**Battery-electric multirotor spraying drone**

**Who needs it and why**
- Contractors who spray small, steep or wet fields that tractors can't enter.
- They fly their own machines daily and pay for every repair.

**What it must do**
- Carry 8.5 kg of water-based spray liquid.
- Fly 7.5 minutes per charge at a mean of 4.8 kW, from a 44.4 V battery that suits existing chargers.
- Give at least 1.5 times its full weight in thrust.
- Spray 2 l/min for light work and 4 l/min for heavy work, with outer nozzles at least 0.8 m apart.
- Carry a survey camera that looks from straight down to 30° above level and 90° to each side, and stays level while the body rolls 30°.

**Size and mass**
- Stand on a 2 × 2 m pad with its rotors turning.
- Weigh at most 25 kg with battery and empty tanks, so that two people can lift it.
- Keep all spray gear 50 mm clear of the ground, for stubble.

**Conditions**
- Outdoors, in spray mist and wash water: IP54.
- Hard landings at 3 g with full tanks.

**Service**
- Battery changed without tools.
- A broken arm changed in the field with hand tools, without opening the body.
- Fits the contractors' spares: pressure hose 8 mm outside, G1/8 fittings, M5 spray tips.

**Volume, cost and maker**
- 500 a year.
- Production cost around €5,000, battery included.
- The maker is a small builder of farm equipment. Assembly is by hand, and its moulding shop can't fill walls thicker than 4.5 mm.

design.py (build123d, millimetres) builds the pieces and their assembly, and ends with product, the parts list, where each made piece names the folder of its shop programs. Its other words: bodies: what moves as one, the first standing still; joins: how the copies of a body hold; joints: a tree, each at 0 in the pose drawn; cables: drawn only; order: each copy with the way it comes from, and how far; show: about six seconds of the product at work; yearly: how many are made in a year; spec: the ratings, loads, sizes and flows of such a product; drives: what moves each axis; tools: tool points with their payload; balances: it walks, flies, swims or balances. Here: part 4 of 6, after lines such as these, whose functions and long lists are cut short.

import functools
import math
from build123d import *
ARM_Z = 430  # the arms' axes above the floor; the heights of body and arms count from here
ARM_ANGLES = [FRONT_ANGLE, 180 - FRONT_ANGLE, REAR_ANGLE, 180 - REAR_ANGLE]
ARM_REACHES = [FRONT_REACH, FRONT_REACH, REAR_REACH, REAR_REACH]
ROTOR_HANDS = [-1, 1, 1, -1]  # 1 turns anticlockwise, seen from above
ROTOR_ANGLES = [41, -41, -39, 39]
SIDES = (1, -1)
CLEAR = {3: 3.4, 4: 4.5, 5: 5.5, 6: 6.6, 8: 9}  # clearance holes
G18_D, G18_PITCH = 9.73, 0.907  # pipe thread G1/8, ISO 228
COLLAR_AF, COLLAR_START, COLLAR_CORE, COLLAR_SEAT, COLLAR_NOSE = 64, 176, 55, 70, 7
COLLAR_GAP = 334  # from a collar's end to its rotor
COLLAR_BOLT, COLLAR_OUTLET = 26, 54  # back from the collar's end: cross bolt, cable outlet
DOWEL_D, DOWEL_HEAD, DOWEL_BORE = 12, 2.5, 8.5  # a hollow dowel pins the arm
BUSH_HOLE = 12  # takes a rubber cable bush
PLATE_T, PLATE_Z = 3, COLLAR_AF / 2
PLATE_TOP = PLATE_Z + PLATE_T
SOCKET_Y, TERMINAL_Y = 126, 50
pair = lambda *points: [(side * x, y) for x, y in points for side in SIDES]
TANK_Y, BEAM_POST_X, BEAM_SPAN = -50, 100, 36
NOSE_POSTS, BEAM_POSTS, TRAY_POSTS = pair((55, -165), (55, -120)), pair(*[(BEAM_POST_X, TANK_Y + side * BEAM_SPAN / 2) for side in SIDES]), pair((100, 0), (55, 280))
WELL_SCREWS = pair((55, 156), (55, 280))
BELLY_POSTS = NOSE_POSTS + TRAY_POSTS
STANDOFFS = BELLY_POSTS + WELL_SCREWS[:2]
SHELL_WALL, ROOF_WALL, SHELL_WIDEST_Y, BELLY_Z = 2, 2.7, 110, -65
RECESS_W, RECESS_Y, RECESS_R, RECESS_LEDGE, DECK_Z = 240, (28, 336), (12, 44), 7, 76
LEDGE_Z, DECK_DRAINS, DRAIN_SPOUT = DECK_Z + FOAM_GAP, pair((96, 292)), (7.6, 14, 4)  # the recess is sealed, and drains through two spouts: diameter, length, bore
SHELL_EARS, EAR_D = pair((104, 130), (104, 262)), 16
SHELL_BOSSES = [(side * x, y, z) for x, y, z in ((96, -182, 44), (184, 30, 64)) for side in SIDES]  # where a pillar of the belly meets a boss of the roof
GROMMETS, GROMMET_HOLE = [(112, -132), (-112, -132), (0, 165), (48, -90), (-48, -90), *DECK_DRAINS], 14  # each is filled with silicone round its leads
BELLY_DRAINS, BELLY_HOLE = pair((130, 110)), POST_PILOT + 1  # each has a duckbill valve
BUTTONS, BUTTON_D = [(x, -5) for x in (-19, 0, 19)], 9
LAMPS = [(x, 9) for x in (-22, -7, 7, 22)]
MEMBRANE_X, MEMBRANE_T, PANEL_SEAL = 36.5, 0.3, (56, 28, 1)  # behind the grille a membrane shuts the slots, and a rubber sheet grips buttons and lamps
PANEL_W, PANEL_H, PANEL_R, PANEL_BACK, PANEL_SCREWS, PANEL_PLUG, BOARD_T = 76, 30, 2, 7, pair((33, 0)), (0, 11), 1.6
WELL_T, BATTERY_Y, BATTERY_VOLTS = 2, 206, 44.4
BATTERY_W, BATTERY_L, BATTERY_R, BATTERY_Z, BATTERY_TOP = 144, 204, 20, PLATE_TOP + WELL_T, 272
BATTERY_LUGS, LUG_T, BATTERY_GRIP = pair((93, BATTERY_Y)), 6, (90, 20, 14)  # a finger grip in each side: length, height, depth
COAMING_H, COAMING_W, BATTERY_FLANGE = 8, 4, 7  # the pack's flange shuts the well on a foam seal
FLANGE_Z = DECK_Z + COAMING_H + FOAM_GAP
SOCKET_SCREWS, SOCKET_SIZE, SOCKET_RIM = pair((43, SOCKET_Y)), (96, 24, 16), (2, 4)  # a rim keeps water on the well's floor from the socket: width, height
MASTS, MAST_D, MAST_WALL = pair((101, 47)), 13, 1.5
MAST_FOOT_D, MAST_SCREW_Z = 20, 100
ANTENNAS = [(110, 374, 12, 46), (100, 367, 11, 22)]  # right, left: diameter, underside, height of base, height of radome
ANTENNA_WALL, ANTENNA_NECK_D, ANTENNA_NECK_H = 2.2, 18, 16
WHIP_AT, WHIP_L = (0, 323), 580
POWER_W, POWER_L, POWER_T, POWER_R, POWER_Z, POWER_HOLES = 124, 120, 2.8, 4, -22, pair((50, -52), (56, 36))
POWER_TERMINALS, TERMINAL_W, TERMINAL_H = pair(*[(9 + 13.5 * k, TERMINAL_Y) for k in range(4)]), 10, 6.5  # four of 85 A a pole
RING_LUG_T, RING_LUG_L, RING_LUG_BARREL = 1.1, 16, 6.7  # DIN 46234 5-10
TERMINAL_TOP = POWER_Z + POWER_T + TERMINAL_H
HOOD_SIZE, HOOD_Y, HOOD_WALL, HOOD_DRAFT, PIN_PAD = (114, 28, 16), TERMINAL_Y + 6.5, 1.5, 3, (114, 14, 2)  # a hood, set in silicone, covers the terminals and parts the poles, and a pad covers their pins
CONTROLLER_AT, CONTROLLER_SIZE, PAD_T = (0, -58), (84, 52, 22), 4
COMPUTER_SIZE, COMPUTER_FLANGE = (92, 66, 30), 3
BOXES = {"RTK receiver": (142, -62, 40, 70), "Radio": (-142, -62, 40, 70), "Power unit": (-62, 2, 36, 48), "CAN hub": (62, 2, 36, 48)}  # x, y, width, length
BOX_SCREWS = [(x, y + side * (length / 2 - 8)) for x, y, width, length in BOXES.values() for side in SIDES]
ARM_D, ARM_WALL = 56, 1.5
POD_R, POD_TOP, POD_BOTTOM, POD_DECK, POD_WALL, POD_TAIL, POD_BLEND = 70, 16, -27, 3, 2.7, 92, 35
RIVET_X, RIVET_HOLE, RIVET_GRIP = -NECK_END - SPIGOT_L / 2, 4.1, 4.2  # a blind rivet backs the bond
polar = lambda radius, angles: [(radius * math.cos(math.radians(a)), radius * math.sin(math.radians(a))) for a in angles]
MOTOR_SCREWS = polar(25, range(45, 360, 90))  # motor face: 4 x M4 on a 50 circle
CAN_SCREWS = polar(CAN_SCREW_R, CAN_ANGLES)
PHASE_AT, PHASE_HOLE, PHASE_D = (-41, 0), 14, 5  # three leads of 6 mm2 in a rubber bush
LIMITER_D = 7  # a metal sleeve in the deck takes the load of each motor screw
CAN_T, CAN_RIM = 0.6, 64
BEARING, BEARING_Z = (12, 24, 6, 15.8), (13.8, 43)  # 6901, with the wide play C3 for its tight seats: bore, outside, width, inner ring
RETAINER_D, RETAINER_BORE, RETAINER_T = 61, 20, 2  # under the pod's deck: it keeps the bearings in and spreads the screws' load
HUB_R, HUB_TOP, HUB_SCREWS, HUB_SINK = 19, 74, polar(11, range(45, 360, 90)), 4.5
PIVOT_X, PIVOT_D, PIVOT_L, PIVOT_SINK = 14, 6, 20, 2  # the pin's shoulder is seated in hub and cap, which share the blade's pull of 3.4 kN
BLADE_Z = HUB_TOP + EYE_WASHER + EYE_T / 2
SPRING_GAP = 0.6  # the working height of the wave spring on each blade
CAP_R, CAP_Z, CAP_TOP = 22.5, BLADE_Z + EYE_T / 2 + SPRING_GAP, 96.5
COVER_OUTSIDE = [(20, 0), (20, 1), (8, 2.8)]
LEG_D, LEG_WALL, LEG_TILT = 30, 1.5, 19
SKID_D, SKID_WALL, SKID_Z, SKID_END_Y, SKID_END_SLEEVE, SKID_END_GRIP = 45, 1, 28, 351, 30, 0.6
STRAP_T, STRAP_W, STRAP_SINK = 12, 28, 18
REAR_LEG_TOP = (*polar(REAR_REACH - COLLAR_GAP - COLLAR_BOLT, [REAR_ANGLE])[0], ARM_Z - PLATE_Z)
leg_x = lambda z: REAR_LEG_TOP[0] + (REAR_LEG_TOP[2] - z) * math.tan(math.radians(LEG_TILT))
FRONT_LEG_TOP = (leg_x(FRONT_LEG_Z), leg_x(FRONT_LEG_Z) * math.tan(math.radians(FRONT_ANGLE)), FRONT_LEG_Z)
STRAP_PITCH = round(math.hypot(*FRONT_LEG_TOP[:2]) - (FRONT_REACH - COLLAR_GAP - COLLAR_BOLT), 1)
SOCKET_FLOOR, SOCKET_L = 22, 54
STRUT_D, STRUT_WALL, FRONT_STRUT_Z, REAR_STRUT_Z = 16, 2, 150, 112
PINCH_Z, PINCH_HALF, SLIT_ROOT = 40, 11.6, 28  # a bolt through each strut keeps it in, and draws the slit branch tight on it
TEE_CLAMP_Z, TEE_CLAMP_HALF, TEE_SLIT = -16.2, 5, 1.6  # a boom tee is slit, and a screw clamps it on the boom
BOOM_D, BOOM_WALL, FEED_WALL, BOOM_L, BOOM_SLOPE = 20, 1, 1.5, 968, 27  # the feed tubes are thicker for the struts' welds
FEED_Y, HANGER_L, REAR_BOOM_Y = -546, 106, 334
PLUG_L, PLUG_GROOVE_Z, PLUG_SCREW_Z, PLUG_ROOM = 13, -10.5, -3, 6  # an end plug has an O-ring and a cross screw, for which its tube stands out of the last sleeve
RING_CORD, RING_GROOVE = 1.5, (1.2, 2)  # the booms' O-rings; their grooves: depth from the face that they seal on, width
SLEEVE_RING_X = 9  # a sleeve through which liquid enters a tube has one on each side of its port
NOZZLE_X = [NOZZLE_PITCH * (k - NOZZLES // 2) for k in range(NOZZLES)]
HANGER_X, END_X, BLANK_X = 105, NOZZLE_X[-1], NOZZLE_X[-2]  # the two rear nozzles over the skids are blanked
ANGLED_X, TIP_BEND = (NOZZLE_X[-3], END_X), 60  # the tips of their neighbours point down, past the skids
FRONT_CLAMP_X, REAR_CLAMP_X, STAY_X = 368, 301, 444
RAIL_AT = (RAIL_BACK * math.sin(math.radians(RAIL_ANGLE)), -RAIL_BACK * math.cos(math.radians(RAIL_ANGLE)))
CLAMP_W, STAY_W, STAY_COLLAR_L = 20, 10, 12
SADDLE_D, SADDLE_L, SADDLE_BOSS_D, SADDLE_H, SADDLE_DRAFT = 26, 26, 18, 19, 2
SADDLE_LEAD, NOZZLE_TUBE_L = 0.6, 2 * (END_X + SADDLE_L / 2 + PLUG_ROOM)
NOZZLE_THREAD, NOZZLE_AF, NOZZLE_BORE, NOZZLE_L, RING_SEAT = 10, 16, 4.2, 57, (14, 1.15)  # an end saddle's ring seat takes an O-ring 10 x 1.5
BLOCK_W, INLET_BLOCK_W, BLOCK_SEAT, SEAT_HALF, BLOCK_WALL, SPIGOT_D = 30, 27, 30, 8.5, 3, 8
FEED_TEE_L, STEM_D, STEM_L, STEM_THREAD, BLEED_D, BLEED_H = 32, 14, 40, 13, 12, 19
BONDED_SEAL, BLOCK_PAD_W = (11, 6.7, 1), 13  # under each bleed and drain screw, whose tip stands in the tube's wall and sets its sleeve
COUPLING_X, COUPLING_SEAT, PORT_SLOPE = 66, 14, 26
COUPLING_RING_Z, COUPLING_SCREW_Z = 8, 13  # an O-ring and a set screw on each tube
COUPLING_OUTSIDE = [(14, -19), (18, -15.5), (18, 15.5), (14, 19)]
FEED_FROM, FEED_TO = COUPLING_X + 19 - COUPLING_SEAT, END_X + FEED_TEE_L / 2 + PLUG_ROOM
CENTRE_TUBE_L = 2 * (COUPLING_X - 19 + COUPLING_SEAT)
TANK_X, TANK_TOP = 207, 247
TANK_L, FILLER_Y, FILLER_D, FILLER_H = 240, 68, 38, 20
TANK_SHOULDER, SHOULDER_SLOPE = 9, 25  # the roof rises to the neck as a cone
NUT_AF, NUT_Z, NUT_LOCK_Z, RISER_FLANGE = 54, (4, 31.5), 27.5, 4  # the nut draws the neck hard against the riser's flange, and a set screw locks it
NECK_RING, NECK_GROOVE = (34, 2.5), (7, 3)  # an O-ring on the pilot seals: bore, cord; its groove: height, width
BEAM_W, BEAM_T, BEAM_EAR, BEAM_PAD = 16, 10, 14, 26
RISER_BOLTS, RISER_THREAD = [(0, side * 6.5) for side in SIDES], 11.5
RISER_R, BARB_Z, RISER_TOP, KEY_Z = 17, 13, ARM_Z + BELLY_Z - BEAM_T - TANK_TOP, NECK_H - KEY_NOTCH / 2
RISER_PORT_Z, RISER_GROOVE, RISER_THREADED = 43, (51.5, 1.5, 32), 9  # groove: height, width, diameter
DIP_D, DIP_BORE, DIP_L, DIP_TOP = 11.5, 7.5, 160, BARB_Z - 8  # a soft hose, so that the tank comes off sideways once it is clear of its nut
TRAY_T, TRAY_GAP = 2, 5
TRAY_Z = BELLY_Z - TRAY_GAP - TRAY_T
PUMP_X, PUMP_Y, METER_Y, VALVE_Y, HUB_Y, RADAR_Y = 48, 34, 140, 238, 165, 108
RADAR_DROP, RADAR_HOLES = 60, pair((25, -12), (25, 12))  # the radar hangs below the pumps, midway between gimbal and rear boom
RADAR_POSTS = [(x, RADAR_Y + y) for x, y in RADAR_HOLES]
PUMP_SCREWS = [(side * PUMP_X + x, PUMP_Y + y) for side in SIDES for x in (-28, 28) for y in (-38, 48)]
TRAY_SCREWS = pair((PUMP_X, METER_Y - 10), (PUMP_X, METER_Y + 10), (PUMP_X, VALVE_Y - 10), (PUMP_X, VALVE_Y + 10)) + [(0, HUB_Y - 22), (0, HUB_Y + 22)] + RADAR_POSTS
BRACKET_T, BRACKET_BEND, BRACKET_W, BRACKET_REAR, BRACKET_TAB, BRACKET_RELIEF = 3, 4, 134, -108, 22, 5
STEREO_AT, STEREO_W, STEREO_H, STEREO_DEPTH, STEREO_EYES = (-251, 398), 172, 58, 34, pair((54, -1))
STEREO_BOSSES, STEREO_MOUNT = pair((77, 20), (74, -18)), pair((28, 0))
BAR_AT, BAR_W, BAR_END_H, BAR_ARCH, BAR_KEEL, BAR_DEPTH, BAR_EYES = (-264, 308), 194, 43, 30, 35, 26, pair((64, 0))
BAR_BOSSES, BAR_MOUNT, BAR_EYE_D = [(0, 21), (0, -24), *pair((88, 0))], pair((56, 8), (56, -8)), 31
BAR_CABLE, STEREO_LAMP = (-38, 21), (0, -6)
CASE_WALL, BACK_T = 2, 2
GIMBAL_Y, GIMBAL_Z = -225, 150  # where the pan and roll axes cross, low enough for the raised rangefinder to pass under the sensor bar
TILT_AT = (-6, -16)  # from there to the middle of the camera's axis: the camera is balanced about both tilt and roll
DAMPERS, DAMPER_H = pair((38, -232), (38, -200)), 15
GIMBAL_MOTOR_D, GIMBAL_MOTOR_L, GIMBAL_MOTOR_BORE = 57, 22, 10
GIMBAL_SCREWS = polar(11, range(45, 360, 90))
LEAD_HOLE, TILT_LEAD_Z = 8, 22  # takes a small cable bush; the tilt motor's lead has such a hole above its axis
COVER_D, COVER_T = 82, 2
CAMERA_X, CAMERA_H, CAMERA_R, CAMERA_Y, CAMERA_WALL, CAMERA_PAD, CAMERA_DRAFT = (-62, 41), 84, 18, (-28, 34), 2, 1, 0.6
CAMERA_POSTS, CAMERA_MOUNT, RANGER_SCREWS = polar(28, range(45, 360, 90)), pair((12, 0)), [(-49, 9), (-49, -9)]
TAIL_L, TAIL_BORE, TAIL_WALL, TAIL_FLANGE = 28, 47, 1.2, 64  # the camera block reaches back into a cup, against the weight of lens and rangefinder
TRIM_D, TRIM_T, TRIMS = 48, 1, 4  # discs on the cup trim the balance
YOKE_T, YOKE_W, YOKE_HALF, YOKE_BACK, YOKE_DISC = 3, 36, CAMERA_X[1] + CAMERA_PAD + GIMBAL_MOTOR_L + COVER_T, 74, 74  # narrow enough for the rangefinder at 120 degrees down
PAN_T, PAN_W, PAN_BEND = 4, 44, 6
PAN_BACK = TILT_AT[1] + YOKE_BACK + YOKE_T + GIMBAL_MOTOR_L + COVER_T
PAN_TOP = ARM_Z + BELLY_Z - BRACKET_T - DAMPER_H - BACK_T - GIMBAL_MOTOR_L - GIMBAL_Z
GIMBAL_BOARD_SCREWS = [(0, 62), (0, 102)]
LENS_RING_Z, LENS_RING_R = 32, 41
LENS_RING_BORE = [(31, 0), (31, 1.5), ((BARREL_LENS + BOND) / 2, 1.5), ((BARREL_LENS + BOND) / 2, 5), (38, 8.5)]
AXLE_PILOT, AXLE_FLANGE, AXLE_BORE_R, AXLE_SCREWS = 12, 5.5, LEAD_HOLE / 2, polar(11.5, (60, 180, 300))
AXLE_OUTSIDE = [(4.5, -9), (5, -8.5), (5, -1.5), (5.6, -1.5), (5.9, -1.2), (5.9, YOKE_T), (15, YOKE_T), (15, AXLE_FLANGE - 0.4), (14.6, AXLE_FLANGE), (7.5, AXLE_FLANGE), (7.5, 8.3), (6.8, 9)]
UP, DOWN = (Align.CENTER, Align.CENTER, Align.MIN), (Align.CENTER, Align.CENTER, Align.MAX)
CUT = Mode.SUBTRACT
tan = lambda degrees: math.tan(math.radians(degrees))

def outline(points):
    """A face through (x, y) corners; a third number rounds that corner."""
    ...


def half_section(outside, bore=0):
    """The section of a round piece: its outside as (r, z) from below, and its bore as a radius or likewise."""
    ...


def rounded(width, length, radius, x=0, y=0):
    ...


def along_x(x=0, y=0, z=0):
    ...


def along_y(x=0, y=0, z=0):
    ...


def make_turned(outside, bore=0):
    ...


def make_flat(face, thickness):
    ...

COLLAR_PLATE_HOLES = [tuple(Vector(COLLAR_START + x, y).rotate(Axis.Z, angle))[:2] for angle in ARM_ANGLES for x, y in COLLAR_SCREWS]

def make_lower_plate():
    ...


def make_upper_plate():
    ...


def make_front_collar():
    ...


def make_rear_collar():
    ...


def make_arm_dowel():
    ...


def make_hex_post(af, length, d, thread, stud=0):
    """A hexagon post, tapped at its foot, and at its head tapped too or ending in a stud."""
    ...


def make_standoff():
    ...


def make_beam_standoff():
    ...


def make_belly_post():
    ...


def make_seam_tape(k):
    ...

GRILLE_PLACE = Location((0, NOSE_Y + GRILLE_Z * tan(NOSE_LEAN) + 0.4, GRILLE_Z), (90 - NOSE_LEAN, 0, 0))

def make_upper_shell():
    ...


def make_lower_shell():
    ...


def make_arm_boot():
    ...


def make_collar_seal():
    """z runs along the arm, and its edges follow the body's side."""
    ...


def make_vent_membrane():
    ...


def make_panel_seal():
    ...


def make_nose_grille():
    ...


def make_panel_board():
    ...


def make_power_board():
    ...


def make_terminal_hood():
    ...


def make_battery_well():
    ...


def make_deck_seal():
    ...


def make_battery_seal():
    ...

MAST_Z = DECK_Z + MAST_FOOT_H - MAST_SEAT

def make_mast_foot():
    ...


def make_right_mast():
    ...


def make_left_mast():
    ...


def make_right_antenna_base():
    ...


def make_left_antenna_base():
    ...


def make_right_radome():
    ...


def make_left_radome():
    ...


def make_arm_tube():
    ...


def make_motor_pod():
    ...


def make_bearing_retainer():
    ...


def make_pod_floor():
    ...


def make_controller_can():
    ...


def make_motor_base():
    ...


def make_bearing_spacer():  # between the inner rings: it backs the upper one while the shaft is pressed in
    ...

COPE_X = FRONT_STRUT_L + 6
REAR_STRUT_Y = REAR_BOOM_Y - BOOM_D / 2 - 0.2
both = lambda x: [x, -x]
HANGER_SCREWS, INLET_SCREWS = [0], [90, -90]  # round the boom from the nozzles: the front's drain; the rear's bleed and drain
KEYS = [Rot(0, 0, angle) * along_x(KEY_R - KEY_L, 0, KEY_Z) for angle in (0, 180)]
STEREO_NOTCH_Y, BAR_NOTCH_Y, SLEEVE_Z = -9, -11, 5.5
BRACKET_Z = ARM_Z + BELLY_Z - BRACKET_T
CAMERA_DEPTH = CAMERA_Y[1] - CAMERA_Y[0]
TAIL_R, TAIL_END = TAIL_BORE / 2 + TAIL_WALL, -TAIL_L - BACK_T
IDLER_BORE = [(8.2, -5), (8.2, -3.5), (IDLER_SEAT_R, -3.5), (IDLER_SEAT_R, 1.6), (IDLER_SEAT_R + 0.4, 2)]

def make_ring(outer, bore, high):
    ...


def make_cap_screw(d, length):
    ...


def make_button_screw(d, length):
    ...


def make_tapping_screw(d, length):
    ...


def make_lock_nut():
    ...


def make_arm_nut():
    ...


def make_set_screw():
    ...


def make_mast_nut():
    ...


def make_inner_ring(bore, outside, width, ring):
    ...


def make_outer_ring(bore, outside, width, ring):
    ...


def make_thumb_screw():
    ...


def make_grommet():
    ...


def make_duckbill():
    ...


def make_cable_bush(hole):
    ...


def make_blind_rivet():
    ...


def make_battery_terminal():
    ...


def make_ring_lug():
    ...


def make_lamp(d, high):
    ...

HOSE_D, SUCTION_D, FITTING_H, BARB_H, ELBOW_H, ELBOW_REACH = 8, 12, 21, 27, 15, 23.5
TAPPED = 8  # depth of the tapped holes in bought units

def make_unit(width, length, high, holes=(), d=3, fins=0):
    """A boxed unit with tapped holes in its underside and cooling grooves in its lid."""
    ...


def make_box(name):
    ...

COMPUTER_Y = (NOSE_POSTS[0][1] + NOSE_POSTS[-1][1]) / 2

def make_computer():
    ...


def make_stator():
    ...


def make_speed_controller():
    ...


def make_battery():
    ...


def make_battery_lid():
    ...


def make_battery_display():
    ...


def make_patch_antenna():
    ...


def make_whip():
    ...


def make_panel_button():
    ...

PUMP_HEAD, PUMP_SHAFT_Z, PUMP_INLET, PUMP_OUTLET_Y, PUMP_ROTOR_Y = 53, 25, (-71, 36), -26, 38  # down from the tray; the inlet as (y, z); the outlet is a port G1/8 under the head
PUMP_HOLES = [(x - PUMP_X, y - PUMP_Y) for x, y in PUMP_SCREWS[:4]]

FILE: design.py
def make_pump_body():
    with BuildPart() as pump:
        extrude(rounded(76, 47, 8, 0, -37.5), PUMP_HEAD)
        extrude(rounded(68, 76, 4, 0, 18), 6)
        with Locations(along_y(0, -20, PUMP_SHAFT_Z)):
            Cylinder(19, 20 + PUMP_ROTOR_Y, align=UP)
        with Locations(along_y(0, PUMP_ROTOR_Y, PUMP_SHAFT_Z)):
            Cylinder(2.53, 30, align=DOWN, mode=CUT)
        with Locations(along_y(0, *PUMP_INLET)):
            Cylinder(5.25, 12, align=UP)
        with Locations((0, PUMP_OUTLET_Y, PUMP_HEAD)):
            Cylinder(G18_D / 2, TAPPED, align=DOWN, mode=CUT)
        with Locations(*PUMP_HOLES):
            Cylinder(1.5, TAPPED, align=UP, mode=CUT)
    return pump.part


def make_pump_rotor():
    return make_turned([(2.5, -30), (2.5, 0.5), (18, 0.5), (18, 22), (16, 24)])


METER_SIZE, VALVE_SIZE, HUB_SIZE, RADAR_SIZE = (24, 44, 66), (40, 44, 66), (44, 60, 18), (70, 50, 16)
METER_HOLES, HUB_HOLES = [(0, -10), (0, 10)], [(0, -22), (0, 22)]
STEREO_MODULE, RANGE_MODULE, SNOUT_Z = (132, 32, 23), (162, 32, 16), 28.5


LINE_Z, PORT_REACH, VALVE_OUTLET_X = 58, 32, 10  # the push-in ports of meter and valve: down from the tray, from the unit's middle to their mouths, and the valve's outlets to each side of its middle
VALVE_TAPS = [(0, -11), (0, 11)]  # G1/8 into the gallery ahead of the solenoids: pressure sensor, relief valve


def make_line_unit(size, outlets, taps=()):
    """A meter or a valve block, with a push-in inlet ahead and push-in outlets behind."""
    with BuildPart() as body:
        add(make_unit(*size, METER_HOLES))
        with Locations(Pos(0, -PORT_REACH, LINE_Z) * Rot(90, 0, 0), *[along_y(x, PORT_REACH, LINE_Z) for x in outlets]):
            Cylinder(7, PORT_REACH - size[1] / 2, align=DOWN)
            Cylinder(HOSE_D / 2 + 0.1, FITTING_H - 2.5, align=DOWN, mode=CUT)
        for x, y in taps:
            with Locations((x, y, size[2])):
                Cylinder(G18_D / 2, 6, align=DOWN, mode=CUT)
    return body.part


def make_stereo_module():
    with BuildPart() as module:
        add(make_unit(*STEREO_MODULE, STEREO_MOUNT, 4))
        with Locations(*[(x, y, SNOUT_Z) for x, y in STEREO_EYES]):
            Cylinder(11, 10, align=DOWN)
    return module.part


def make_range_module():
    with BuildPart() as module:
        add(make_unit(*RANGE_MODULE, BAR_MOUNT, 4))
        r = BAR_EYE_D / 2 - 0.2
        with Locations(*BAR_EYES):
            add(make_turned([(r, 10), (r, BAR_DEPTH + 2), (r - 2, BAR_DEPTH + 3), (r - 5, BAR_DEPTH + 1), (r - 6, BAR_DEPTH + 1), (3, BAR_DEPTH + 4)]))
        with Locations((BAR_CABLE[0], BAR_CABLE[1] - 4, 6)):
            Box(12, 12, 8, align=UP)
    return module.part


def make_damper():
    return make_turned([(6, 0), (6, 2), (5, 3), (6, DAMPER_H / 2), (5, DAMPER_H - 3), (6, DAMPER_H - 2), (6, DAMPER_H), (1.5, DAMPER_H), (1.5, DAMPER_H + 5)], [(1.5, 0), (1.5, TAPPED), (0, TAPPED), (0, DAMPER_H + 5)])


def make_gimbal_motor_part(outside, bore, z):
    with BuildPart() as part:
        revolve(half_section(outside, bore), Axis.Z)
        with Locations(*[(x, y, z) for x, y in GIMBAL_SCREWS]):
            Cylinder(1.5, 14, mode=CUT)
    return part.part


def make_gimbal_stator():
    r = GIMBAL_MOTOR_D / 2
    return make_gimbal_motor_part([(r, 0), (r, 4), (r - 4, 4), (r - 4, 13.5)], GIMBAL_MOTOR_BORE / 2, 0)


def make_gimbal_rotor():
    r, b = GIMBAL_MOTOR_D / 2, GIMBAL_MOTOR_BORE / 2
    return make_gimbal_motor_part([(r, 4.5), (r, GIMBAL_MOTOR_L - 2), (r - 2, GIMBAL_MOTOR_L)], [(r - 3.95, 4.5), (r - 3.95, 13.55), (b, 13.55), (b, GIMBAL_MOTOR_L)], GIMBAL_MOTOR_L)


GIMBAL_BOARD, GIMBAL_BOARD_Z = (PAN_W, 56, 12), sum(z for x, z in GIMBAL_BOARD_SCREWS) / 2
GIMBAL_BOARD_HOLES = [(x, z - GIMBAL_BOARD_Z) for x, z in GIMBAL_BOARD_SCREWS]
MODULE_R, MODULE_L = 23, 105


def make_camera_module():
    with BuildPart() as module:
        revolve(half_section([(MODULE_R, 0), (MODULE_R, MODULE_L - 2), (MODULE_R - 2, MODULE_L), (15, MODULE_L), (9, MODULE_L - 4)]), Axis.Z)
        with Locations(*CAMERA_MOUNT):
            Cylinder(1.5, TAPPED, align=UP, mode=CUT)
    return module.part


RANGER_D, RANGER_X, RANGER_AT, RANGER_FLUTES = 56, (-102, -57), (-2, 29), (5, 25, 45, 65, 115, 135)  # its drum, from the camera's face


def make_rangefinder():
    (left, right), (y, z) = RANGER_X, RANGER_AT
    with BuildPart() as finder:
        with Locations(along_x(left, y, z)):
            Cylinder(RANGER_D / 2, right - left, align=UP)
        chamfer(finder.edges().filter_by(GeomType.CIRCLE), 1.5)
        with Locations(*[along_x(left, y + v, z + w) for v, w in polar(RANGER_D / 2, RANGER_FLUTES)]):
            Cylinder(1, right - left - 5, align=UP, mode=CUT)
        extrude(Plane.XZ * outline([(right - 3, 0), (-42, 0), (-42, 10), (-50, 14), (-50, z), (right - 3, z)]), 14, both=True)
        with Locations(((left + right) / 2, y, z + RANGER_D / 2 - 1)):
            Box(30, 16, 2, align=UP, mode=CUT)
        with Locations(*RANGER_SCREWS):
            Cylinder(1.5, TAPPED, align=UP, mode=CUT)
    return finder.part


# ================================================================ where each copy goes
FLIP, UPRIGHT = Rot(180, 0, 0), Rot(0, -90, 0)  # FLIP turns z down; UPRIGHT stands a tube up


def at(frames, points=((0, 0),), z=0, turn=Location()):
    """Places on the points of one frame or of several, at the height z."""
    return [frame * Pos(x, y, z) * turn for frame in (frames if isinstance(frames, list) else [frames]) for x, y in points]


def facing(origin, z, x=(1, 0, 0)):
    return Location(Plane(origin, x, z))


def on_z(frames, z=0, turn=Location()):
    return at(frames, z=z, turn=turn)


BODY = Pos(0, 0, ARM_Z)
SPOKES = [BODY * Rot(0, 0, angle) for angle in ARM_ANGLES]
ARMS = [spoke * Pos(reach, 0) for spoke, reach in zip(SPOKES, ARM_REACHES)]
ROTORS = [Pos(arm.position) * Rot(0, 0, angle) for arm, angle in zip(ARMS, ROTOR_ANGLES)]
BLADES = [rotor * Rot(0, 0, angle) * Pos(PIVOT_X, 0) for rotor in ROTORS for angle in (0, 180)]
BLADE_HANDS = [hand for hand in ROTOR_HANDS for blade in range(2)]
CROSS_BOLTS = at(ARMS, [(-COLLAR_GAP - COLLAR_BOLT, 0)])
GRILLE = BODY * GRILLE_PLACE
BOOTS = [spoke * facing((0, 0, 0), (1, 0, 0), (0, -side, 0)) for spoke, side in zip(SPOKES, SIDES * 2)]

leg_frame = lambda side, y, z: Pos(side * leg_x(z), y, z) * Rot(0, 0, 90 - 90 * side) * Rot(0, -LEG_TILT, 0)
LEG_TOPS = [(side, y, z) for x, y, z in (FRONT_LEG_TOP, REAR_LEG_TOP) for side in SIDES]
LEGS = [leg_frame(*top) for top in LEG_TOPS]
SKID_X, STRUT_X, REAR_STRUT_X = leg_x(SKID_Z), leg_x(FRONT_STRUT_Z), leg_x(REAR_STRUT_Z)
STRUT_TEES = [facing((side * leg_x(z), y, z), (0, math.copysign(1, y), 0), (-side * tan(LEG_TILT), 0, 1)) for side, y, top in LEG_TOPS for z in [FRONT_STRUT_Z if y < 0 else REAR_STRUT_Z]]
PINCHES = [tee * Pos(0, 0, PINCH_Z) * Rot(-90 * side * math.copysign(1, y), 0, 0) for tee, (side, y, z) in zip(STRUT_TEES, LEG_TOPS)]

NOZZLE_WAY = Vector(0, -math.cos(math.radians(BOOM_SLOPE)), -math.sin(math.radians(BOOM_SLOPE)))
BOOMS = [facing(origin, NOZZLE_WAY, (-1, 0, 0)) for origin in (Vector(0, FEED_Y, FRONT_STRUT_Z) + NOZZLE_WAY * HANGER_L, (0, REAR_BOOM_Y, REAR_STRUT_Z))]
FRONT_BOOM, REAR_BOOM = BOOMS
FEED = FRONT_BOOM * Pos(0, 0, -HANGER_L)
RAILS = [boom * Pos(0, *RAIL_AT) for boom in BOOMS]
on_boom = lambda frames, xs, z=0, turn=Location(): at(frames, [(-x, 0) for x in xs], z, turn)
boom_ends = lambda frames, x: [place for frame in frames for side in SIDES for place in on_boom(frame, [side * x], turn=Rot(0, -90 * side, 0))]
toward = lambda places, aims: [facing(place.position, (1, 0, 0), aim) for place, aim in zip(places, aims)]
HANGERS = both(HANGER_X) + both(END_X)
PORT_WAY = Vector(0, math.cos(math.radians(PORT_SLOPE)), -math.sin(math.radians(PORT_SLOPE)))
ELBOWS = [facing(Vector(side * COUPLING_X, FEED_Y, FRONT_STRUT_Z) + PORT_WAY * COUPLING_OUTSIDE[1][0], PORT_WAY, (side, 0, 0)) for side in SIDES]

INLETS = on_boom(REAR_BOOM, both(HANGER_X), -BLOCK_SEAT, FLIP)
NOZZLE_PLUGS, FEED_PLUGS = boom_ends(BOOMS, NOZZLE_TUBE_L / 2), boom_ends([FEED], FEED_TO)
COUPLINGS = toward(on_boom(FEED, both(COUPLING_X)), [PORT_WAY] * 2)
BLEEDS = on_boom(FEED, HANGERS, turn=FLIP) + on_boom(REAR_BOOM, both(HANGER_X), turn=Rot(INLET_SCREWS[0], 0, 0))
DRAINS = on_boom(FRONT_BOOM, both(HANGER_X), turn=Rot(HANGER_SCREWS[0], 0, 0)) + on_boom(REAR_BOOM, both(HANGER_X), turn=Rot(INLET_SCREWS[1], 0, 0))
BOOM_TEES = [facing((x, REAR_BOOM_Y, REAR_STRUT_Z), (0, -1, 0)) for x in both(REAR_STRUT_X)]
sleeve_rings = lambda frame, xs, apart=SLEEVE_RING_X: on_boom(frame, [x + off for x in xs for off in both(apart)], turn=along_x())

TANKS = [Pos(side * TANK_X, TANK_Y, TANK_TOP) for side in SIDES]
riser_ports = lambda way: [tank * Pos(way * side * RISER_R, 0, RISER_PORT_Z) * Rot(0, 90 * way * side, 0) for tank, side in zip(TANKS, SIDES)]
FILLERS = at(TANKS, [(0, FILLER_Y)], -TANK_SHOULDER)
UNDER_TRAY = Rot(0, 180, 0)
PUMPS = at(BODY, pair((PUMP_X, PUMP_Y)), TRAY_Z, UNDER_TRAY)
PUMP_ROTORS = [pump * along_y(0, PUMP_ROTOR_Y, PUMP_SHAFT_Z) for pump in PUMPS]
PUMP_ELBOWS = at(PUMPS, [(0, PUMP_OUTLET_Y)], PUMP_HEAD, Rot(0, 0, 90))
VALVES = at(BODY, pair((PUMP_X, VALVE_Y)), TRAY_Z, UNDER_TRAY)
SENSORS = at(VALVES, VALVE_TAPS[:1], VALVE_SIZE[2])
RELIEFS = [valve * Pos(*VALVE_TAPS[1], VALVE_SIZE[2]) * Rot(0, 0, 90 + 90 * side) for valve, side in zip(VALVES, SIDES)]
RETURNS = [tank * facing((0, RISER_R, RISER_PORT_Z), (0, 1, 0), (-side, 0, 0)) for tank, side in zip(TANKS, SIDES)]

AHEAD = (0, -1, 0)
STEREO, BAR = facing((0, *STEREO_AT), AHEAD), facing((0, *BAR_AT), AHEAD)
GIMBAL = Pos(0, GIMBAL_Y, GIMBAL_Z)
TILT = GIMBAL * Pos(*TILT_AT)
PAN_MOTOR = GIMBAL * Pos(0, 0, PAN_TOP)
COVERS = [GIMBAL * facing((0, PAN_BACK, 0), AHEAD, (-1, 0, 0)), TILT * facing((YOKE_HALF, 0, 0), (-1, 0, 0), (0, 1, 0))]
GIMBAL_MOTORS = [PAN_MOTOR] + on_z(COVERS, COVER_T)
TILT_CAP = TILT * along_x(YOKE_HALF + YOKE_T)
CAMERA = TILT * facing((0, CAMERA_Y[1], 0), AHEAD)
CAMERA_FACE = CAMERA * Pos(0, 0, CAMERA_DEPTH)
IDLER, AXLE = (TILT * Pos(x, 0) * UPRIGHT for x in (CAMERA_X[0] - CAMERA_PAD, -YOKE_HALF))
BOARD_ON_ARM = GIMBAL * facing((0, PAN_BACK, GIMBAL_BOARD_Z), AHEAD)
camera_wall = lambda y, z: TILT * Pos(CAMERA_X[1] - CAMERA_WALL - (CAMERA_Y[1] - y) * tan(CAMERA_DRAFT), y, z) * UPRIGHT

PLACES = {
    # centre frame
    "Lower plate": on_z(BODY, -PLATE_TOP),
    "Upper plate": on_z(BODY, PLATE_Z),
    "Front collar": at(SPOKES[:2], [(COLLAR_START, 0)]),
    "Rear collar": at(SPOKES[2:], [(COLLAR_START, 0)]),
    "Standoff": at(BODY, STANDOFFS, -PLATE_Z),
    "Beam standoff": at(BODY, BEAM_POSTS, -PLATE_Z),
    "Belly post": at(BODY, BELLY_POSTS, BELLY_Z),
    "Lower frame screw": at(BODY, COLLAR_PLATE_HOLES + WELL_SCREWS[:2], -PLATE_TOP, FLIP),
    "Upper frame screw": at(BODY, COLLAR_PLATE_HOLES + BEAM_POSTS + TRAY_POSTS[:2], PLATE_TOP) + at(BODY, NOSE_POSTS, PLATE_TOP + COMPUTER_FLANGE) + at(BODY, WELL_SCREWS, BATTERY_Z),
    "Power board": on_z(BODY, POWER_Z),
    "Board standoff": at(BODY, POWER_HOLES, -PLATE_Z),
    "Board screw": at(BODY, POWER_HOLES, -PLATE_TOP, FLIP) + at(BODY, POWER_HOLES, POWER_Z + POWER_T),
    "Battery terminal": at(BODY, POWER_TERMINALS, POWER_Z + POWER_T),
    "Ring lug": at(BODY, POWER_TERMINALS, TERMINAL_TOP),
    "Terminal screw": at(BODY, POWER_TERMINALS, TERMINAL_TOP + RING_LUG_T),
    "Terminal hood": on_z(BODY, POWER_Z + POWER_T),
    "Pin pad": at(BODY, [(0, TERMINAL_Y)], POWER_Z - PIN_PAD[2]),
    # deck
    "Controller pad": at(BODY, [CONTROLLER_AT], PLATE_TOP),
    "Flight controller": at(BODY, [CONTROLLER_AT], PLATE_TOP + PAD_T),
    "Image computer": at(BODY, [(0, COMPUTER_Y)], PLATE_TOP),
    **{name: at(BODY, [box[:2]], PLATE_TOP) for name, box in BOXES.items()},
    "Box screw": at(BODY, BOX_SCREWS, PLATE_Z, FLIP),
    "Battery well": [BODY],
    "Well insert": at(BODY, BATTERY_LUGS, FLANGE_Z),
    "Deck seal": on_z(BODY, DECK_Z),
    "Battery seal": on_z(BODY, DECK_Z + COAMING_H),
    "Battery socket": at(BODY, [(0, SOCKET_Y)], PLATE_TOP),
    "Socket screw": at(BODY, SOCKET_SCREWS, PLATE_Z, FLIP),
    "Battery": [BODY],
    "Battery lid": [BODY],
    "Battery display": on_z(BODY, BATTERY_TOP - 2),
    "Battery thumb screw": at(BODY, BATTERY_LUGS, FLANGE_Z + LUG_T),
    "Mast foot": at(BODY, MASTS, DECK_Z),
    "Mast nut": at(BODY, MASTS, PLATE_Z, FLIP),
    "Mast screw": at(BODY, MASTS, DECK_Z, along_y(0, MAST_D / 2 + 4, MAST_SCREW_Z)),
    **{f"{side} mast": at(BODY, [MASTS[k]], MAST_Z, UPRIGHT) for k, side in enumerate(("Right", "Left"))},
    **{f"{side} antenna base": at(BODY, [MASTS[k]], ANTENNAS[k][1]) for k, side in enumerate(("Right", "Left"))},
    **{f"{side} radome": at(BODY, [MASTS[k]], ANTENNAS[k][1] + ANTENNAS[k][2]) for k, side in enumerate(("Right", "Left"))},
    "Patch antenna": [BODY * Pos(*mast, antenna[1] + ANTENNA_WALL) for mast, antenna in zip(MASTS, ANTENNAS)],
    "Whip aerial": at(BODY, [WHIP_AT], DECK_Z),
    "Whip nut": at(BODY, [WHIP_AT], DECK_Z - WELL_T, FLIP),
    # shells
    "Upper shell": [BODY],
    "Lower shell": [BODY],
    "Shell screw": at(BODY, SHELL_EARS, LEDGE_Z + ROOF_WALL) + [BODY * Pos(x, y, z - SHELL_WALL) * FLIP for x, y, z in SHELL_BOSSES],
    "Grommet": at(BODY, GROMMETS, BELLY_Z),
    "Drain valve": at(BODY, BELLY_DRAINS, BELLY_Z),
    "Arm boot": BOOTS[:2],
    "Collar seal": BOOTS[2:],
    "Nose tape": [BODY],
    "Left tape": [BODY],
    "Right tape": [BODY],
    "Tail tape": [BODY],
    "Nose grille": [GRILLE],
    "Vent membrane": [GRILLE, GRILLE * Rot(0, 0, 180)],
    "Panel seal": on_z(GRILLE, -PANEL_SEAL[2]),
    "Panel board": on_z(GRILLE, -PANEL_BACK - BOARD_T),
    "Panel screw": at(GRILLE, PANEL_SCREWS, -PANEL_BACK - BOARD_T, FLIP),
    "Panel button": at(GRILLE, BUTTONS, -PANEL_BACK),
    "Green lamp": at(GRILLE, LAMPS[:2], 4 - PANEL_BACK),
    "Red lamp": at(GRILLE, LAMPS[2:], 4 - PANEL_BACK),
    # arms and motors
    "Arm tube": at(ARMS, [(-COLLAR_GAP - COLLAR_SEAT, 0)]),
    "Arm dowel": on_z(CROSS_BOLTS, PLATE_Z),
    "Arm bolt": on_z(CROSS_BOLTS, PLATE_Z + DOWEL_HEAD),
    "Arm nut": on_z(CROSS_BOLTS[:2], -PLATE_Z - STRAP_T, FLIP),
    "Motor pod": ARMS,
    "Spigot rivet": at(ARMS, [(RIVET_X, 0)], -ARM_D / 2, FLIP),
    "Collar bush": at(ARMS, [(-COLLAR_GAP - COLLAR_OUTLET, 0)], -PLATE_Z, FLIP),
    "Pod floor": on_z(ARMS, POD_BOTTOM),
    "Controller can": on_z(ARMS, POD_BOTTOM),
    "Speed controller": on_z(ARMS, POD_BOTTOM),
    "Can screw": at(ARMS, CAN_SCREWS, POD_BOTTOM - CAN_T, FLIP),
    "Motor screw sleeve": at(ARMS, MOTOR_SCREWS, POD_TOP - POD_DECK),
    "Motor base": ARMS,
    "Motor bush": at(ARMS, [PHASE_AT], POD_TOP),
    "Bearing retainer": on_z(ARMS, POD_TOP - POD_DECK - RETAINER_T),
    "Motor screw": at(ARMS, MOTOR_SCREWS, POD_TOP - POD_DECK - RETAINER_T, FLIP),
    "Motor stator": ARMS,
    "Motor bearing outer ring": [arm * Pos(0, 0, z) for arm in ARMS for z in BEARING_Z],
    "Motor bearing inner ring": [arm * Pos(0, 0, z) for arm in ARMS for z in BEARING_Z],
    "Bearing spacer": ARMS,
    "Bearing spring": on_z(ARMS, POD_TOP - POD_DECK),
    "Motor shaft": ROTORS,
    "Motor bell": ROTORS,
    "Magnet ring": ROTORS,
    "Shaft circlip": on_z(ROTORS, BEARING_Z[0] - 1),
    "Blade hub": ROTORS,
    "Hub screw": at(ROTORS, HUB_SCREWS, HUB_TOP - HUB_SINK),
    "Pivot sleeve": BLADES,
    "Blade washer": on_z(BLADES, HUB_TOP),
    **{f"{name} blade": on_z([blade for blade, hand in zip(BLADES, BLADE_HANDS) if hand == side], BLADE_Z) for name, side in zip(("Anticlockwise", "Clockwise"), SIDES)},
    "Wave washer": on_z(BLADES, CAP_Z - SPRING_GAP),
    "Hub cap": ROTORS,
    "Blade pin": on_z(BLADES, HUB_TOP - PIVOT_SINK),
    "Hub cover": on_z(ROTORS, CAP_TOP),
    "Cover screw": on_z(ROTORS, CAP_TOP + COVER_OUTSIDE[-1][1]),
    # landing gear
    "Leg strap": on_z(CROSS_BOLTS[:2], -PLATE_Z - STRAP_T),
    "Strap screw": at(CROSS_BOLTS[:2], [(STRAP_PITCH, 0)], -PLATE_Z),
    "Leg socket": LEGS,
    "Front leg": on_z(LEGS[:2], -SOCKET_FLOOR, along_x()),
    "Rear leg": on_z(LEGS[2:], -SOCKET_FLOOR, along_x()),
    "Skid tee": [leg_frame(side, y, SKID_Z) * Rot(0, 0, 90) for side, y, z in LEG_TOPS],
    "Skid tube": [Pos(x, -SKID_END_Y, SKID_Z) * Rot(0, 0, 90) for x in both(SKID_X)],
    "Skid end": [facing((x, way * SKID_END_Y, SKID_Z), (0, way, 0)) for x in both(SKID_X) for way in SIDES],
    "Strut tee": STRUT_TEES,
    "Pinch screw": on_z(PINCHES, PINCH_HALF),
    "Pinch nut": on_z(PINCHES, -PINCH_HALF, FLIP),
    **{f"{name} front strut": [facing((side * STRUT_X, FEED_Y + COPE_X, FRONT_STRUT_Z), (1, 0, 0), AHEAD)] for name, side in zip(("Right", "Left"), SIDES)},
    "Rear strut": [facing((side * REAR_STRUT_X, REAR_STRUT_Y, REAR_STRUT_Z), (side, 0, tan(LEG_TILT)), AHEAD) for side in SIDES],
    "Boom tee": BOOM_TEES,
    "Clamp screw": on_z(BOOM_TEES, TEE_CLAMP_Z, along_y(0, TEE_CLAMP_HALF)),
    "Clamp nut": on_z(BOOM_TEES, TEE_CLAMP_Z, along_y(0, -TEE_CLAMP_HALF) * FLIP),
    # booms
    "Front nozzle tube": on_boom(FRONT_BOOM, [NOZZLE_TUBE_L / 2]),
    "Rear nozzle tube": on_boom(REAR_BOOM, [NOZZLE_TUBE_L / 2]),
    "Boom rail": on_boom(RAILS, [BOOM_L / 2]),
    "Saddle": on_boom(FRONT_BOOM, NOZZLE_X[1:-1]) + on_boom(REAR_BOOM, NOZZLE_X),
    "End saddle": on_boom(FRONT_BOOM, both(END_X)),
    "Nozzle": on_boom(BOOMS, NOZZLE_X, SADDLE_H),
    "Spray tip": on_boom(FRONT_BOOM, NOZZLE_X, SADDLE_H + NOZZLE_L) + on_boom(REAR_BOOM, [x for x in NOZZLE_X if abs(x) not in (BLANK_X, *ANGLED_X)], SADDLE_H + NOZZLE_L),
    "Blank tip": on_boom(REAR_BOOM, both(BLANK_X), SADDLE_H + NOZZLE_L),
    "Angled tip": on_boom(REAR_BOOM, [x for x in NOZZLE_X if abs(x) in ANGLED_X], SADDLE_H + NOZZLE_L),
    "Nozzle O-ring": on_boom(FRONT_BOOM, both(END_X), SADDLE_H - RING_SEAT[1] / 2),
    "Port seal": on_boom(FRONT_BOOM, NOZZLE_X[1:-1]) + on_boom(REAR_BOOM, NOZZLE_X),
    "Sleeve O-ring": sleeve_rings(FRONT_BOOM, HANGERS) + sleeve_rings(FEED, HANGERS) + sleeve_rings(REAR_BOOM, both(HANGER_X)) + sleeve_rings(FEED, both(COUPLING_X), COUPLING_RING_Z),
    "Hanger block": on_boom(FRONT_BOOM, both(HANGER_X)),
    "Drain screw": on_z(DRAINS, BLEED_H + BONDED_SEAL[2]),
    "Inlet block": on_boom(REAR_BOOM, both(HANGER_X)),
    "End block": on_boom(FRONT_BOOM, both(END_X)),
    "Rail clamp": toward(on_boom(FRONT_BOOM, both(FRONT_CLAMP_X)) + on_boom(REAR_BOOM, both(REAR_CLAMP_X)), [RAILS[0].position - FRONT_BOOM.position] * 4),
    "Boom stay": toward(on_boom(FEED, both(STAY_X)), [RAILS[0].position - FEED.position] * 2),
    "Stay collar": [place * FLIP for place in boom_ends([FEED], STAY_X - STAY_W / 2)],
    "Feed tube": on_boom(FEED, [FEED_FROM], turn=Rot(0, 180, 0)) + on_boom(FEED, [-FEED_FROM]),
    "Centre tube": on_boom(FEED, [CENTRE_TUBE_L / 2]),
    "Feed coupling": COUPLINGS,
    "Coupling screw": [coupling * along_y(0, -BOOM_D / 2 - 8, z) * FLIP for coupling in COUPLINGS for z in both(COUPLING_SCREW_Z)],
    "Feed elbow": ELBOWS,
    "Feed tee": toward(on_boom(FEED, HANGERS), [NOZZLE_WAY] * 4),
    "Bleed screw": on_z(BLEEDS, BLEED_H + BONDED_SEAL[2]),
    "Bonded seal": on_z(BLEEDS + DRAINS, BLEED_H),
    "Hanger nipple": on_boom(FEED, HANGERS),
    "Nozzle tube plug": NOZZLE_PLUGS,
    "Feed tube plug": FEED_PLUGS,
    "Nozzle plug O-ring": on_z(NOZZLE_PLUGS, PLUG_GROOVE_Z + RING_GROOVE[1] / 2),
    "Feed plug O-ring": on_z(FEED_PLUGS, PLUG_GROOVE_Z + RING_GROOVE[1] / 2),
    "Plug screw": on_z(NOZZLE_PLUGS + FEED_PLUGS, PLUG_SCREW_Z, along_y(0, BOOM_D / 2)),
    "Rail bung": boom_ends(RAILS, BOOM_L / 2),
    "Inlet fitting": INLETS,
    # tanks and pumps
    "Tank beam": at(BODY, [(0, TANK_Y)], BELLY_Z - BEAM_T),
    "Beam post": at(BODY, BEAM_POSTS, BELLY_Z),
    "Beam screw": at(BODY, BEAM_POSTS, BELLY_Z - BEAM_T, FLIP),
    "Tank riser": TANKS,
    "Riser bolt": at(TANKS, RISER_BOLTS, RISER_TOP + BEAM_T),
    "Neck nut": TANKS,
    "Neck lock screw": on_z(TANKS, NUT_LOCK_Z, along_y(0, RISER_R + 10)),
    "Neck O-ring": on_z(TANKS, NECK_GROOVE[0] + NECK_GROOVE[1] / 2),
    "Neck key": [tank * key for tank in TANKS for key in KEYS],
    "Tank": TANKS,
    "Spray liquid": TANKS,
    "Filler cap": FILLERS,
    "Dip barb": on_z(TANKS, BARB_Z, FLIP),
    "Dip hose": on_z(TANKS, DIP_TOP - DIP_L),
    "Strainer": on_z(TANKS, DIP_TOP - DIP_L),
    "Tank fitting": riser_ports(-1),
    "Purge valve": riser_ports(1),
    "Return elbow": RETURNS,
    "Pump tray": on_z(BODY, TRAY_Z),
    "Tray spacer": at(BODY, TRAY_POSTS, TRAY_Z + TRAY_T),
    "Tray screw": at(BODY, TRAY_POSTS, TRAY_Z, FLIP),
    "Unit screw": at(BODY, PUMP_SCREWS + TRAY_SCREWS, TRAY_Z + TRAY_T),
    "Pump": PUMPS,
    "Pump rotor": PUMP_ROTORS,
    "Pump elbow": PUMP_ELBOWS,
    "Flow meter": at(BODY, pair((PUMP_X, METER_Y)), TRAY_Z, UNDER_TRAY),
    "Boom valve": VALVES,
    "Relief valve": RELIEFS,
    "Pressure sensor": SENSORS,
    "Spray controller": at(BODY, [(0, HUB_Y)], TRAY_Z, UNDER_TRAY),
    "Radar standoff": at(BODY, RADAR_POSTS, TRAY_Z, UNDER_TRAY),
    "Height radar": at(BODY, [(0, RADAR_Y)], TRAY_Z - RADAR_DROP, UNDER_TRAY),
    # sensor bars
    "Nose bracket": [Pos(0, 0, BRACKET_Z)],
    "Bracket screw": at(Location(), NOSE_POSTS, BRACKET_Z, FLIP),
    "Stereo case": [STEREO],
    "Stereo back": on_z(STEREO, -BACK_T),
    "Stereo module": [STEREO],
    "Stereo lamp": at(STEREO, [STEREO_LAMP], STEREO_MODULE[2] + 4),
    "Cable sleeve": [STEREO * along_x(side * STEREO_W / 2, STEREO_NOTCH_Y, SLEEVE_Z) * Rot(90 - 90 * side, 0, 0) * Rot(0, 0, 90) for side in SIDES],
    "Lens bezel": at(STEREO, STEREO_EYES, STEREO_DEPTH),
    "Stereo lens": at(STEREO, STEREO_EYES, STEREO_DEPTH - 2),
    "Sensor case": [BAR],
    "Sensor back": on_z(BAR, -BACK_T),
    "Range module": [BAR],
    "Case screw": at(STEREO, STEREO_BOSSES, -BACK_T, FLIP) + at(BAR, BAR_BOSSES, -BACK_T, FLIP),
    "Module screw": at(STEREO, STEREO_MOUNT, -BACK_T - BRACKET_T, FLIP) + at(BAR, BAR_MOUNT, -BACK_T - BRACKET_T, FLIP),
    # gimbal: the motors are pan, roll and tilt
    "Gimbal damper": at(Location(), DAMPERS, BRACKET_Z - DAMPER_H),
    "Damper plate": on_z(PAN_MOTOR, GIMBAL_MOTOR_L),
    "Damper screw": at(Location(), DAMPERS, BRACKET_Z - DAMPER_H - BACK_T, FLIP),
    "Gimbal motor stator": GIMBAL_MOTORS,
    "Gimbal motor rotor": GIMBAL_MOTORS,
    "Pan rotor screw": at(PAN_MOTOR, GIMBAL_SCREWS, GIMBAL_MOTOR_L + BACK_T),
    "Pan arm": [GIMBAL],
    "Pan arm screw": at(PAN_MOTOR, GIMBAL_SCREWS, -PAN_T, FLIP) + at(BOARD_ON_ARM, GIMBAL_BOARD_HOLES, -PAN_T, FLIP),
    "Gimbal controller": [BOARD_ON_ARM],
    "Motor cover": COVERS,
    "Roll stator screw": at(COVERS[0], GIMBAL_SCREWS, -PAN_T, FLIP),
    "Roll yoke": [TILT],
    "Yoke screw": at(GIMBAL_MOTORS[1], GIMBAL_SCREWS, GIMBAL_MOTOR_L + YOKE_T),
    "Tilt cap": [TILT_CAP],
    "Tilt stator screw": at(TILT_CAP, GIMBAL_SCREWS, 2),
    "Idler axle": [AXLE],
    "Axle screw": at(AXLE, AXLE_SCREWS, AXLE_FLANGE),
    "Idler bearing inner ring": on_z(IDLER, IDLER_BORE[1][1]),
    "Idler bearing outer ring": on_z(IDLER, IDLER_BORE[1][1]),
    "Idler hub": [IDLER],
    "Camera shell": [CAMERA],
    "Tilt rotor screw": [camera_wall(y, z) for y, z in GIMBAL_SCREWS],
    "Camera standoff": at(CAMERA, CAMERA_POSTS),
    "Camera back": on_z(CAMERA, -BACK_T),
    "Camera tail": [CAMERA],
    "Trim weight": [CAMERA * Pos(0, 0, TAIL_END - TRIM_T * (k + 1)) for k in range(TRIMS)],
    "Trim screw": at(CAMERA, CAMERA_MOUNT, TAIL_END - TRIMS * TRIM_T, FLIP),
    "Camera module": on_z(CAMERA, -TAIL_L),
    "Camera back screw": at(CAMERA, CAMERA_POSTS, -2 * BACK_T, FLIP),
    "Lens barrel": [CAMERA_FACE],
    "Lens ring": on_z(CAMERA_FACE, LENS_RING_Z),
    "Camera lens": on_z(CAMERA_FACE, LENS_RING_Z + LENS_RING_BORE[1][1]),
    "Rangefinder": [CAMERA_FACE],
    "Rangefinder screw": at(CAMERA_FACE, RANGER_SCREWS, -CAMERA_WALL, FLIP),
    "Axis bush": on_z(PAN_MOTOR, GIMBAL_MOTOR_L + BACK_T) + on_z([PAN_MOTOR, COVERS[0]], -PAN_T, FLIP) + [TILT_CAP],
    "Lead bush": at(BAR, [BAR_CABLE], -BACK_T, FLIP) + [Pos(0, 0, TILT_LEAD_Z) * TILT_CAP],
    "Axle liner": on_z(AXLE, AXLE_OUTSIDE[-1][1]),
}


def placed(name, piece):
    return [place * piece for place in PLACES[name]]


if __name__ == "__main__":
    assembly = Compound(children=[
        *placed("Lower plate", make_lower_plate()),  # Lower plate
        *placed("Upper plate", make_upper_plate()),  # Upper plate
        *placed("Front collar", make_front_collar()),  # Front collar
        *placed("Rear collar", make_rear_collar()),  # Rear collar
        *placed("Standoff", make_standoff()),  # Standoff
        *placed("Beam standoff", make_beam_standoff()),  # Beam standoff
        *placed("Belly post", make_belly_post()),  # Belly post
        *placed("Lower frame screw", make_button_screw(4, 12)),  # Lower frame screw
        *placed("Upper frame screw", make_button_screw(4, 12)),  # Upper frame screw
        *placed("Power board", make_power_board()),  # Power board
        *placed("Board standoff", make_hex_post(5.5, POWER_Z + PLATE_Z, 3, 5)),  # Board standoff
        *placed("Board screw", make_button_screw(3, 6)),  # Board screw
        *placed("Battery terminal", make_battery_terminal()),  # Battery terminal
        *placed("Ring lug", make_ring_lug()),  # Ring lug
        *placed("Terminal screw", make_button_screw(5, 6)),  # Terminal screw
        *placed("Terminal hood", make_terminal_hood()),  # Terminal hood
        *placed("Pin pad", make_flat(rounded(*PIN_PAD[:2], 2), PIN_PAD[2])),  # Pin pad
        *placed("Controller pad", make_flat(rounded(*CONTROLLER_SIZE[:2], 3), PAD_T)),  # Controller pad
        *placed("Flight controller", make_unit(*CONTROLLER_SIZE)),  # Flight controller
        *placed("Image computer", make_computer()),  # Image computer
        *placed("RTK receiver", make_box("RTK receiver")),  # RTK receiver
        *placed("Radio", make_box("Radio")),  # Radio
        *placed("Power unit", make_box("Power unit")),  # Power unit
        *placed("CAN hub", make_box("CAN hub")),  # CAN hub
        *placed("Box screw", make_button_screw(3, 8)),  # Box screw
        *placed("Battery well", make_battery_well()),  # Battery well
        *placed("Well insert", make_turned([(3, -8), (3, 0)], 2.5)),  # Well insert
        *placed("Deck seal", make_deck_seal()),  # Deck seal
        *placed("Battery seal", make_battery_seal()),  # Battery seal
        *placed("Battery socket", make_unit(*SOCKET_SIZE, [(x, 0) for x, y in SOCKET_SCREWS], 4)),  # Battery socket
        *placed("Socket screw", make_button_screw(4, 10)),  # Socket screw
        *placed("Battery", make_battery()),  # Battery
        *placed("Battery lid", make_battery_lid()),  # Battery lid
        *placed("Battery display", make_battery_display()),  # Battery display

        *placed("Battery thumb screw", make_thumb_screw()),  # Battery thumb screw
        *placed("Mast foot", make_mast_foot()),  # Mast foot
        *placed("Mast nut", make_mast_nut()),  # Mast nut
        *placed("Mast screw", make_set_screw()),  # Mast screw
        *placed("Right mast", make_right_mast()),  # Right mast
        *placed("Left mast", make_left_mast()),  # Left mast
        *placed("Right antenna base", make_right_antenna_base()),  # Right antenna base
        *placed("Left antenna base", make_left_antenna_base()),  # Left antenna base
        *placed("Right radome", make_right_radome()),  # Right radome
        *placed("Left radome", make_left_radome()),  # Left radome
        *placed("Patch antenna", make_patch_antenna()),  # Patch antenna
        *placed("Whip aerial", make_whip()),  # Whip aerial
        *placed("Whip nut", make_lock_nut()),  # Whip nut
        *placed("Upper shell", make_upper_shell()),  # Upper shell
        *placed("Lower shell", make_lower_shell()),  # Lower shell
        *placed("Shell screw", make_tapping_screw(4.2, 13)),  # Shell screw
        *placed("Grommet", make_grommet()),  # Grommet
        *placed("Drain valve", make_duckbill()),  # Drain valve
        *placed("Arm boot", make_arm_boot()),  # Arm boot
        *placed("Collar seal", make_collar_seal()),  # Collar seal
        *placed("Nose tape", make_seam_tape(0)),  # Nose tape
        *placed("Left tape", make_seam_tape(1)),  # Left tape
        *placed("Right tape", make_seam_tape(2)),  # Right tape
        *placed("Tail tape", make_seam_tape(3)),  # Tail tape
        *placed("Nose grille", make_nose_grille()),  # Nose grille
        *placed("Vent membrane", make_vent_membrane()),  # Vent membrane
        *placed("Panel seal", make_panel_seal()),  # Panel seal
        *placed("Panel board", make_panel_board()),  # Panel board
        *placed("Panel screw", make_tapping_screw(2.9, 8)),  # Panel screw
        *placed("Panel button", make_panel_button()),  # Panel button
        *placed("Green lamp", make_lamp(3, 5.16)),  # Green lamp
        *placed("Red lamp", make_lamp(3, 5.16)),  # Red lamp
        *placed("Arm tube", make_arm_tube()),  # Arm tube
        *placed("Arm dowel", make_arm_dowel()),  # Arm dowel
        *placed("Arm bolt", make_cap_screw(8, 90)),  # Arm bolt
        *placed("Arm nut", make_arm_nut()),  # Arm nut
        *placed("Motor pod", make_motor_pod()),  # Motor pod
        *placed("Spigot rivet", make_blind_rivet()),  # Spigot rivet
        *placed("Collar bush", make_cable_bush(BUSH_HOLE)),  # Collar bush
        *placed("Pod floor", make_pod_floor()),  # Pod floor
        *placed("Controller can", make_controller_can()),  # Controller can
        *placed("Speed controller", make_speed_controller()),  # Speed controller
        *placed("Can screw", make_tapping_screw(4.2, 13)),  # Can screw
        *placed("Motor screw sleeve", make_ring(LIMITER_D, CLEAR[4], POD_DECK)),  # Motor screw sleeve
        *placed("Motor base", make_motor_base()),  # Motor base
        *placed("Motor bush", make_cable_bush(PHASE_HOLE)),  # Motor bush
        *placed("Bearing retainer", make_bearing_retainer()),  # Bearing retainer
        *placed("Motor screw", make_button_screw(4, 12)),  # Motor screw
        *placed("Motor stator", make_stator()),  # Motor stator
        *placed("Motor bearing outer ring", make_outer_ring(*BEARING)),  # Motor bearing outer ring
        *placed("Motor bearing inner ring", make_inner_ring(*BEARING)),  # Motor bearing inner ring
        *placed("Bearing spacer", make_bearing_spacer()),  # Bearing spacer
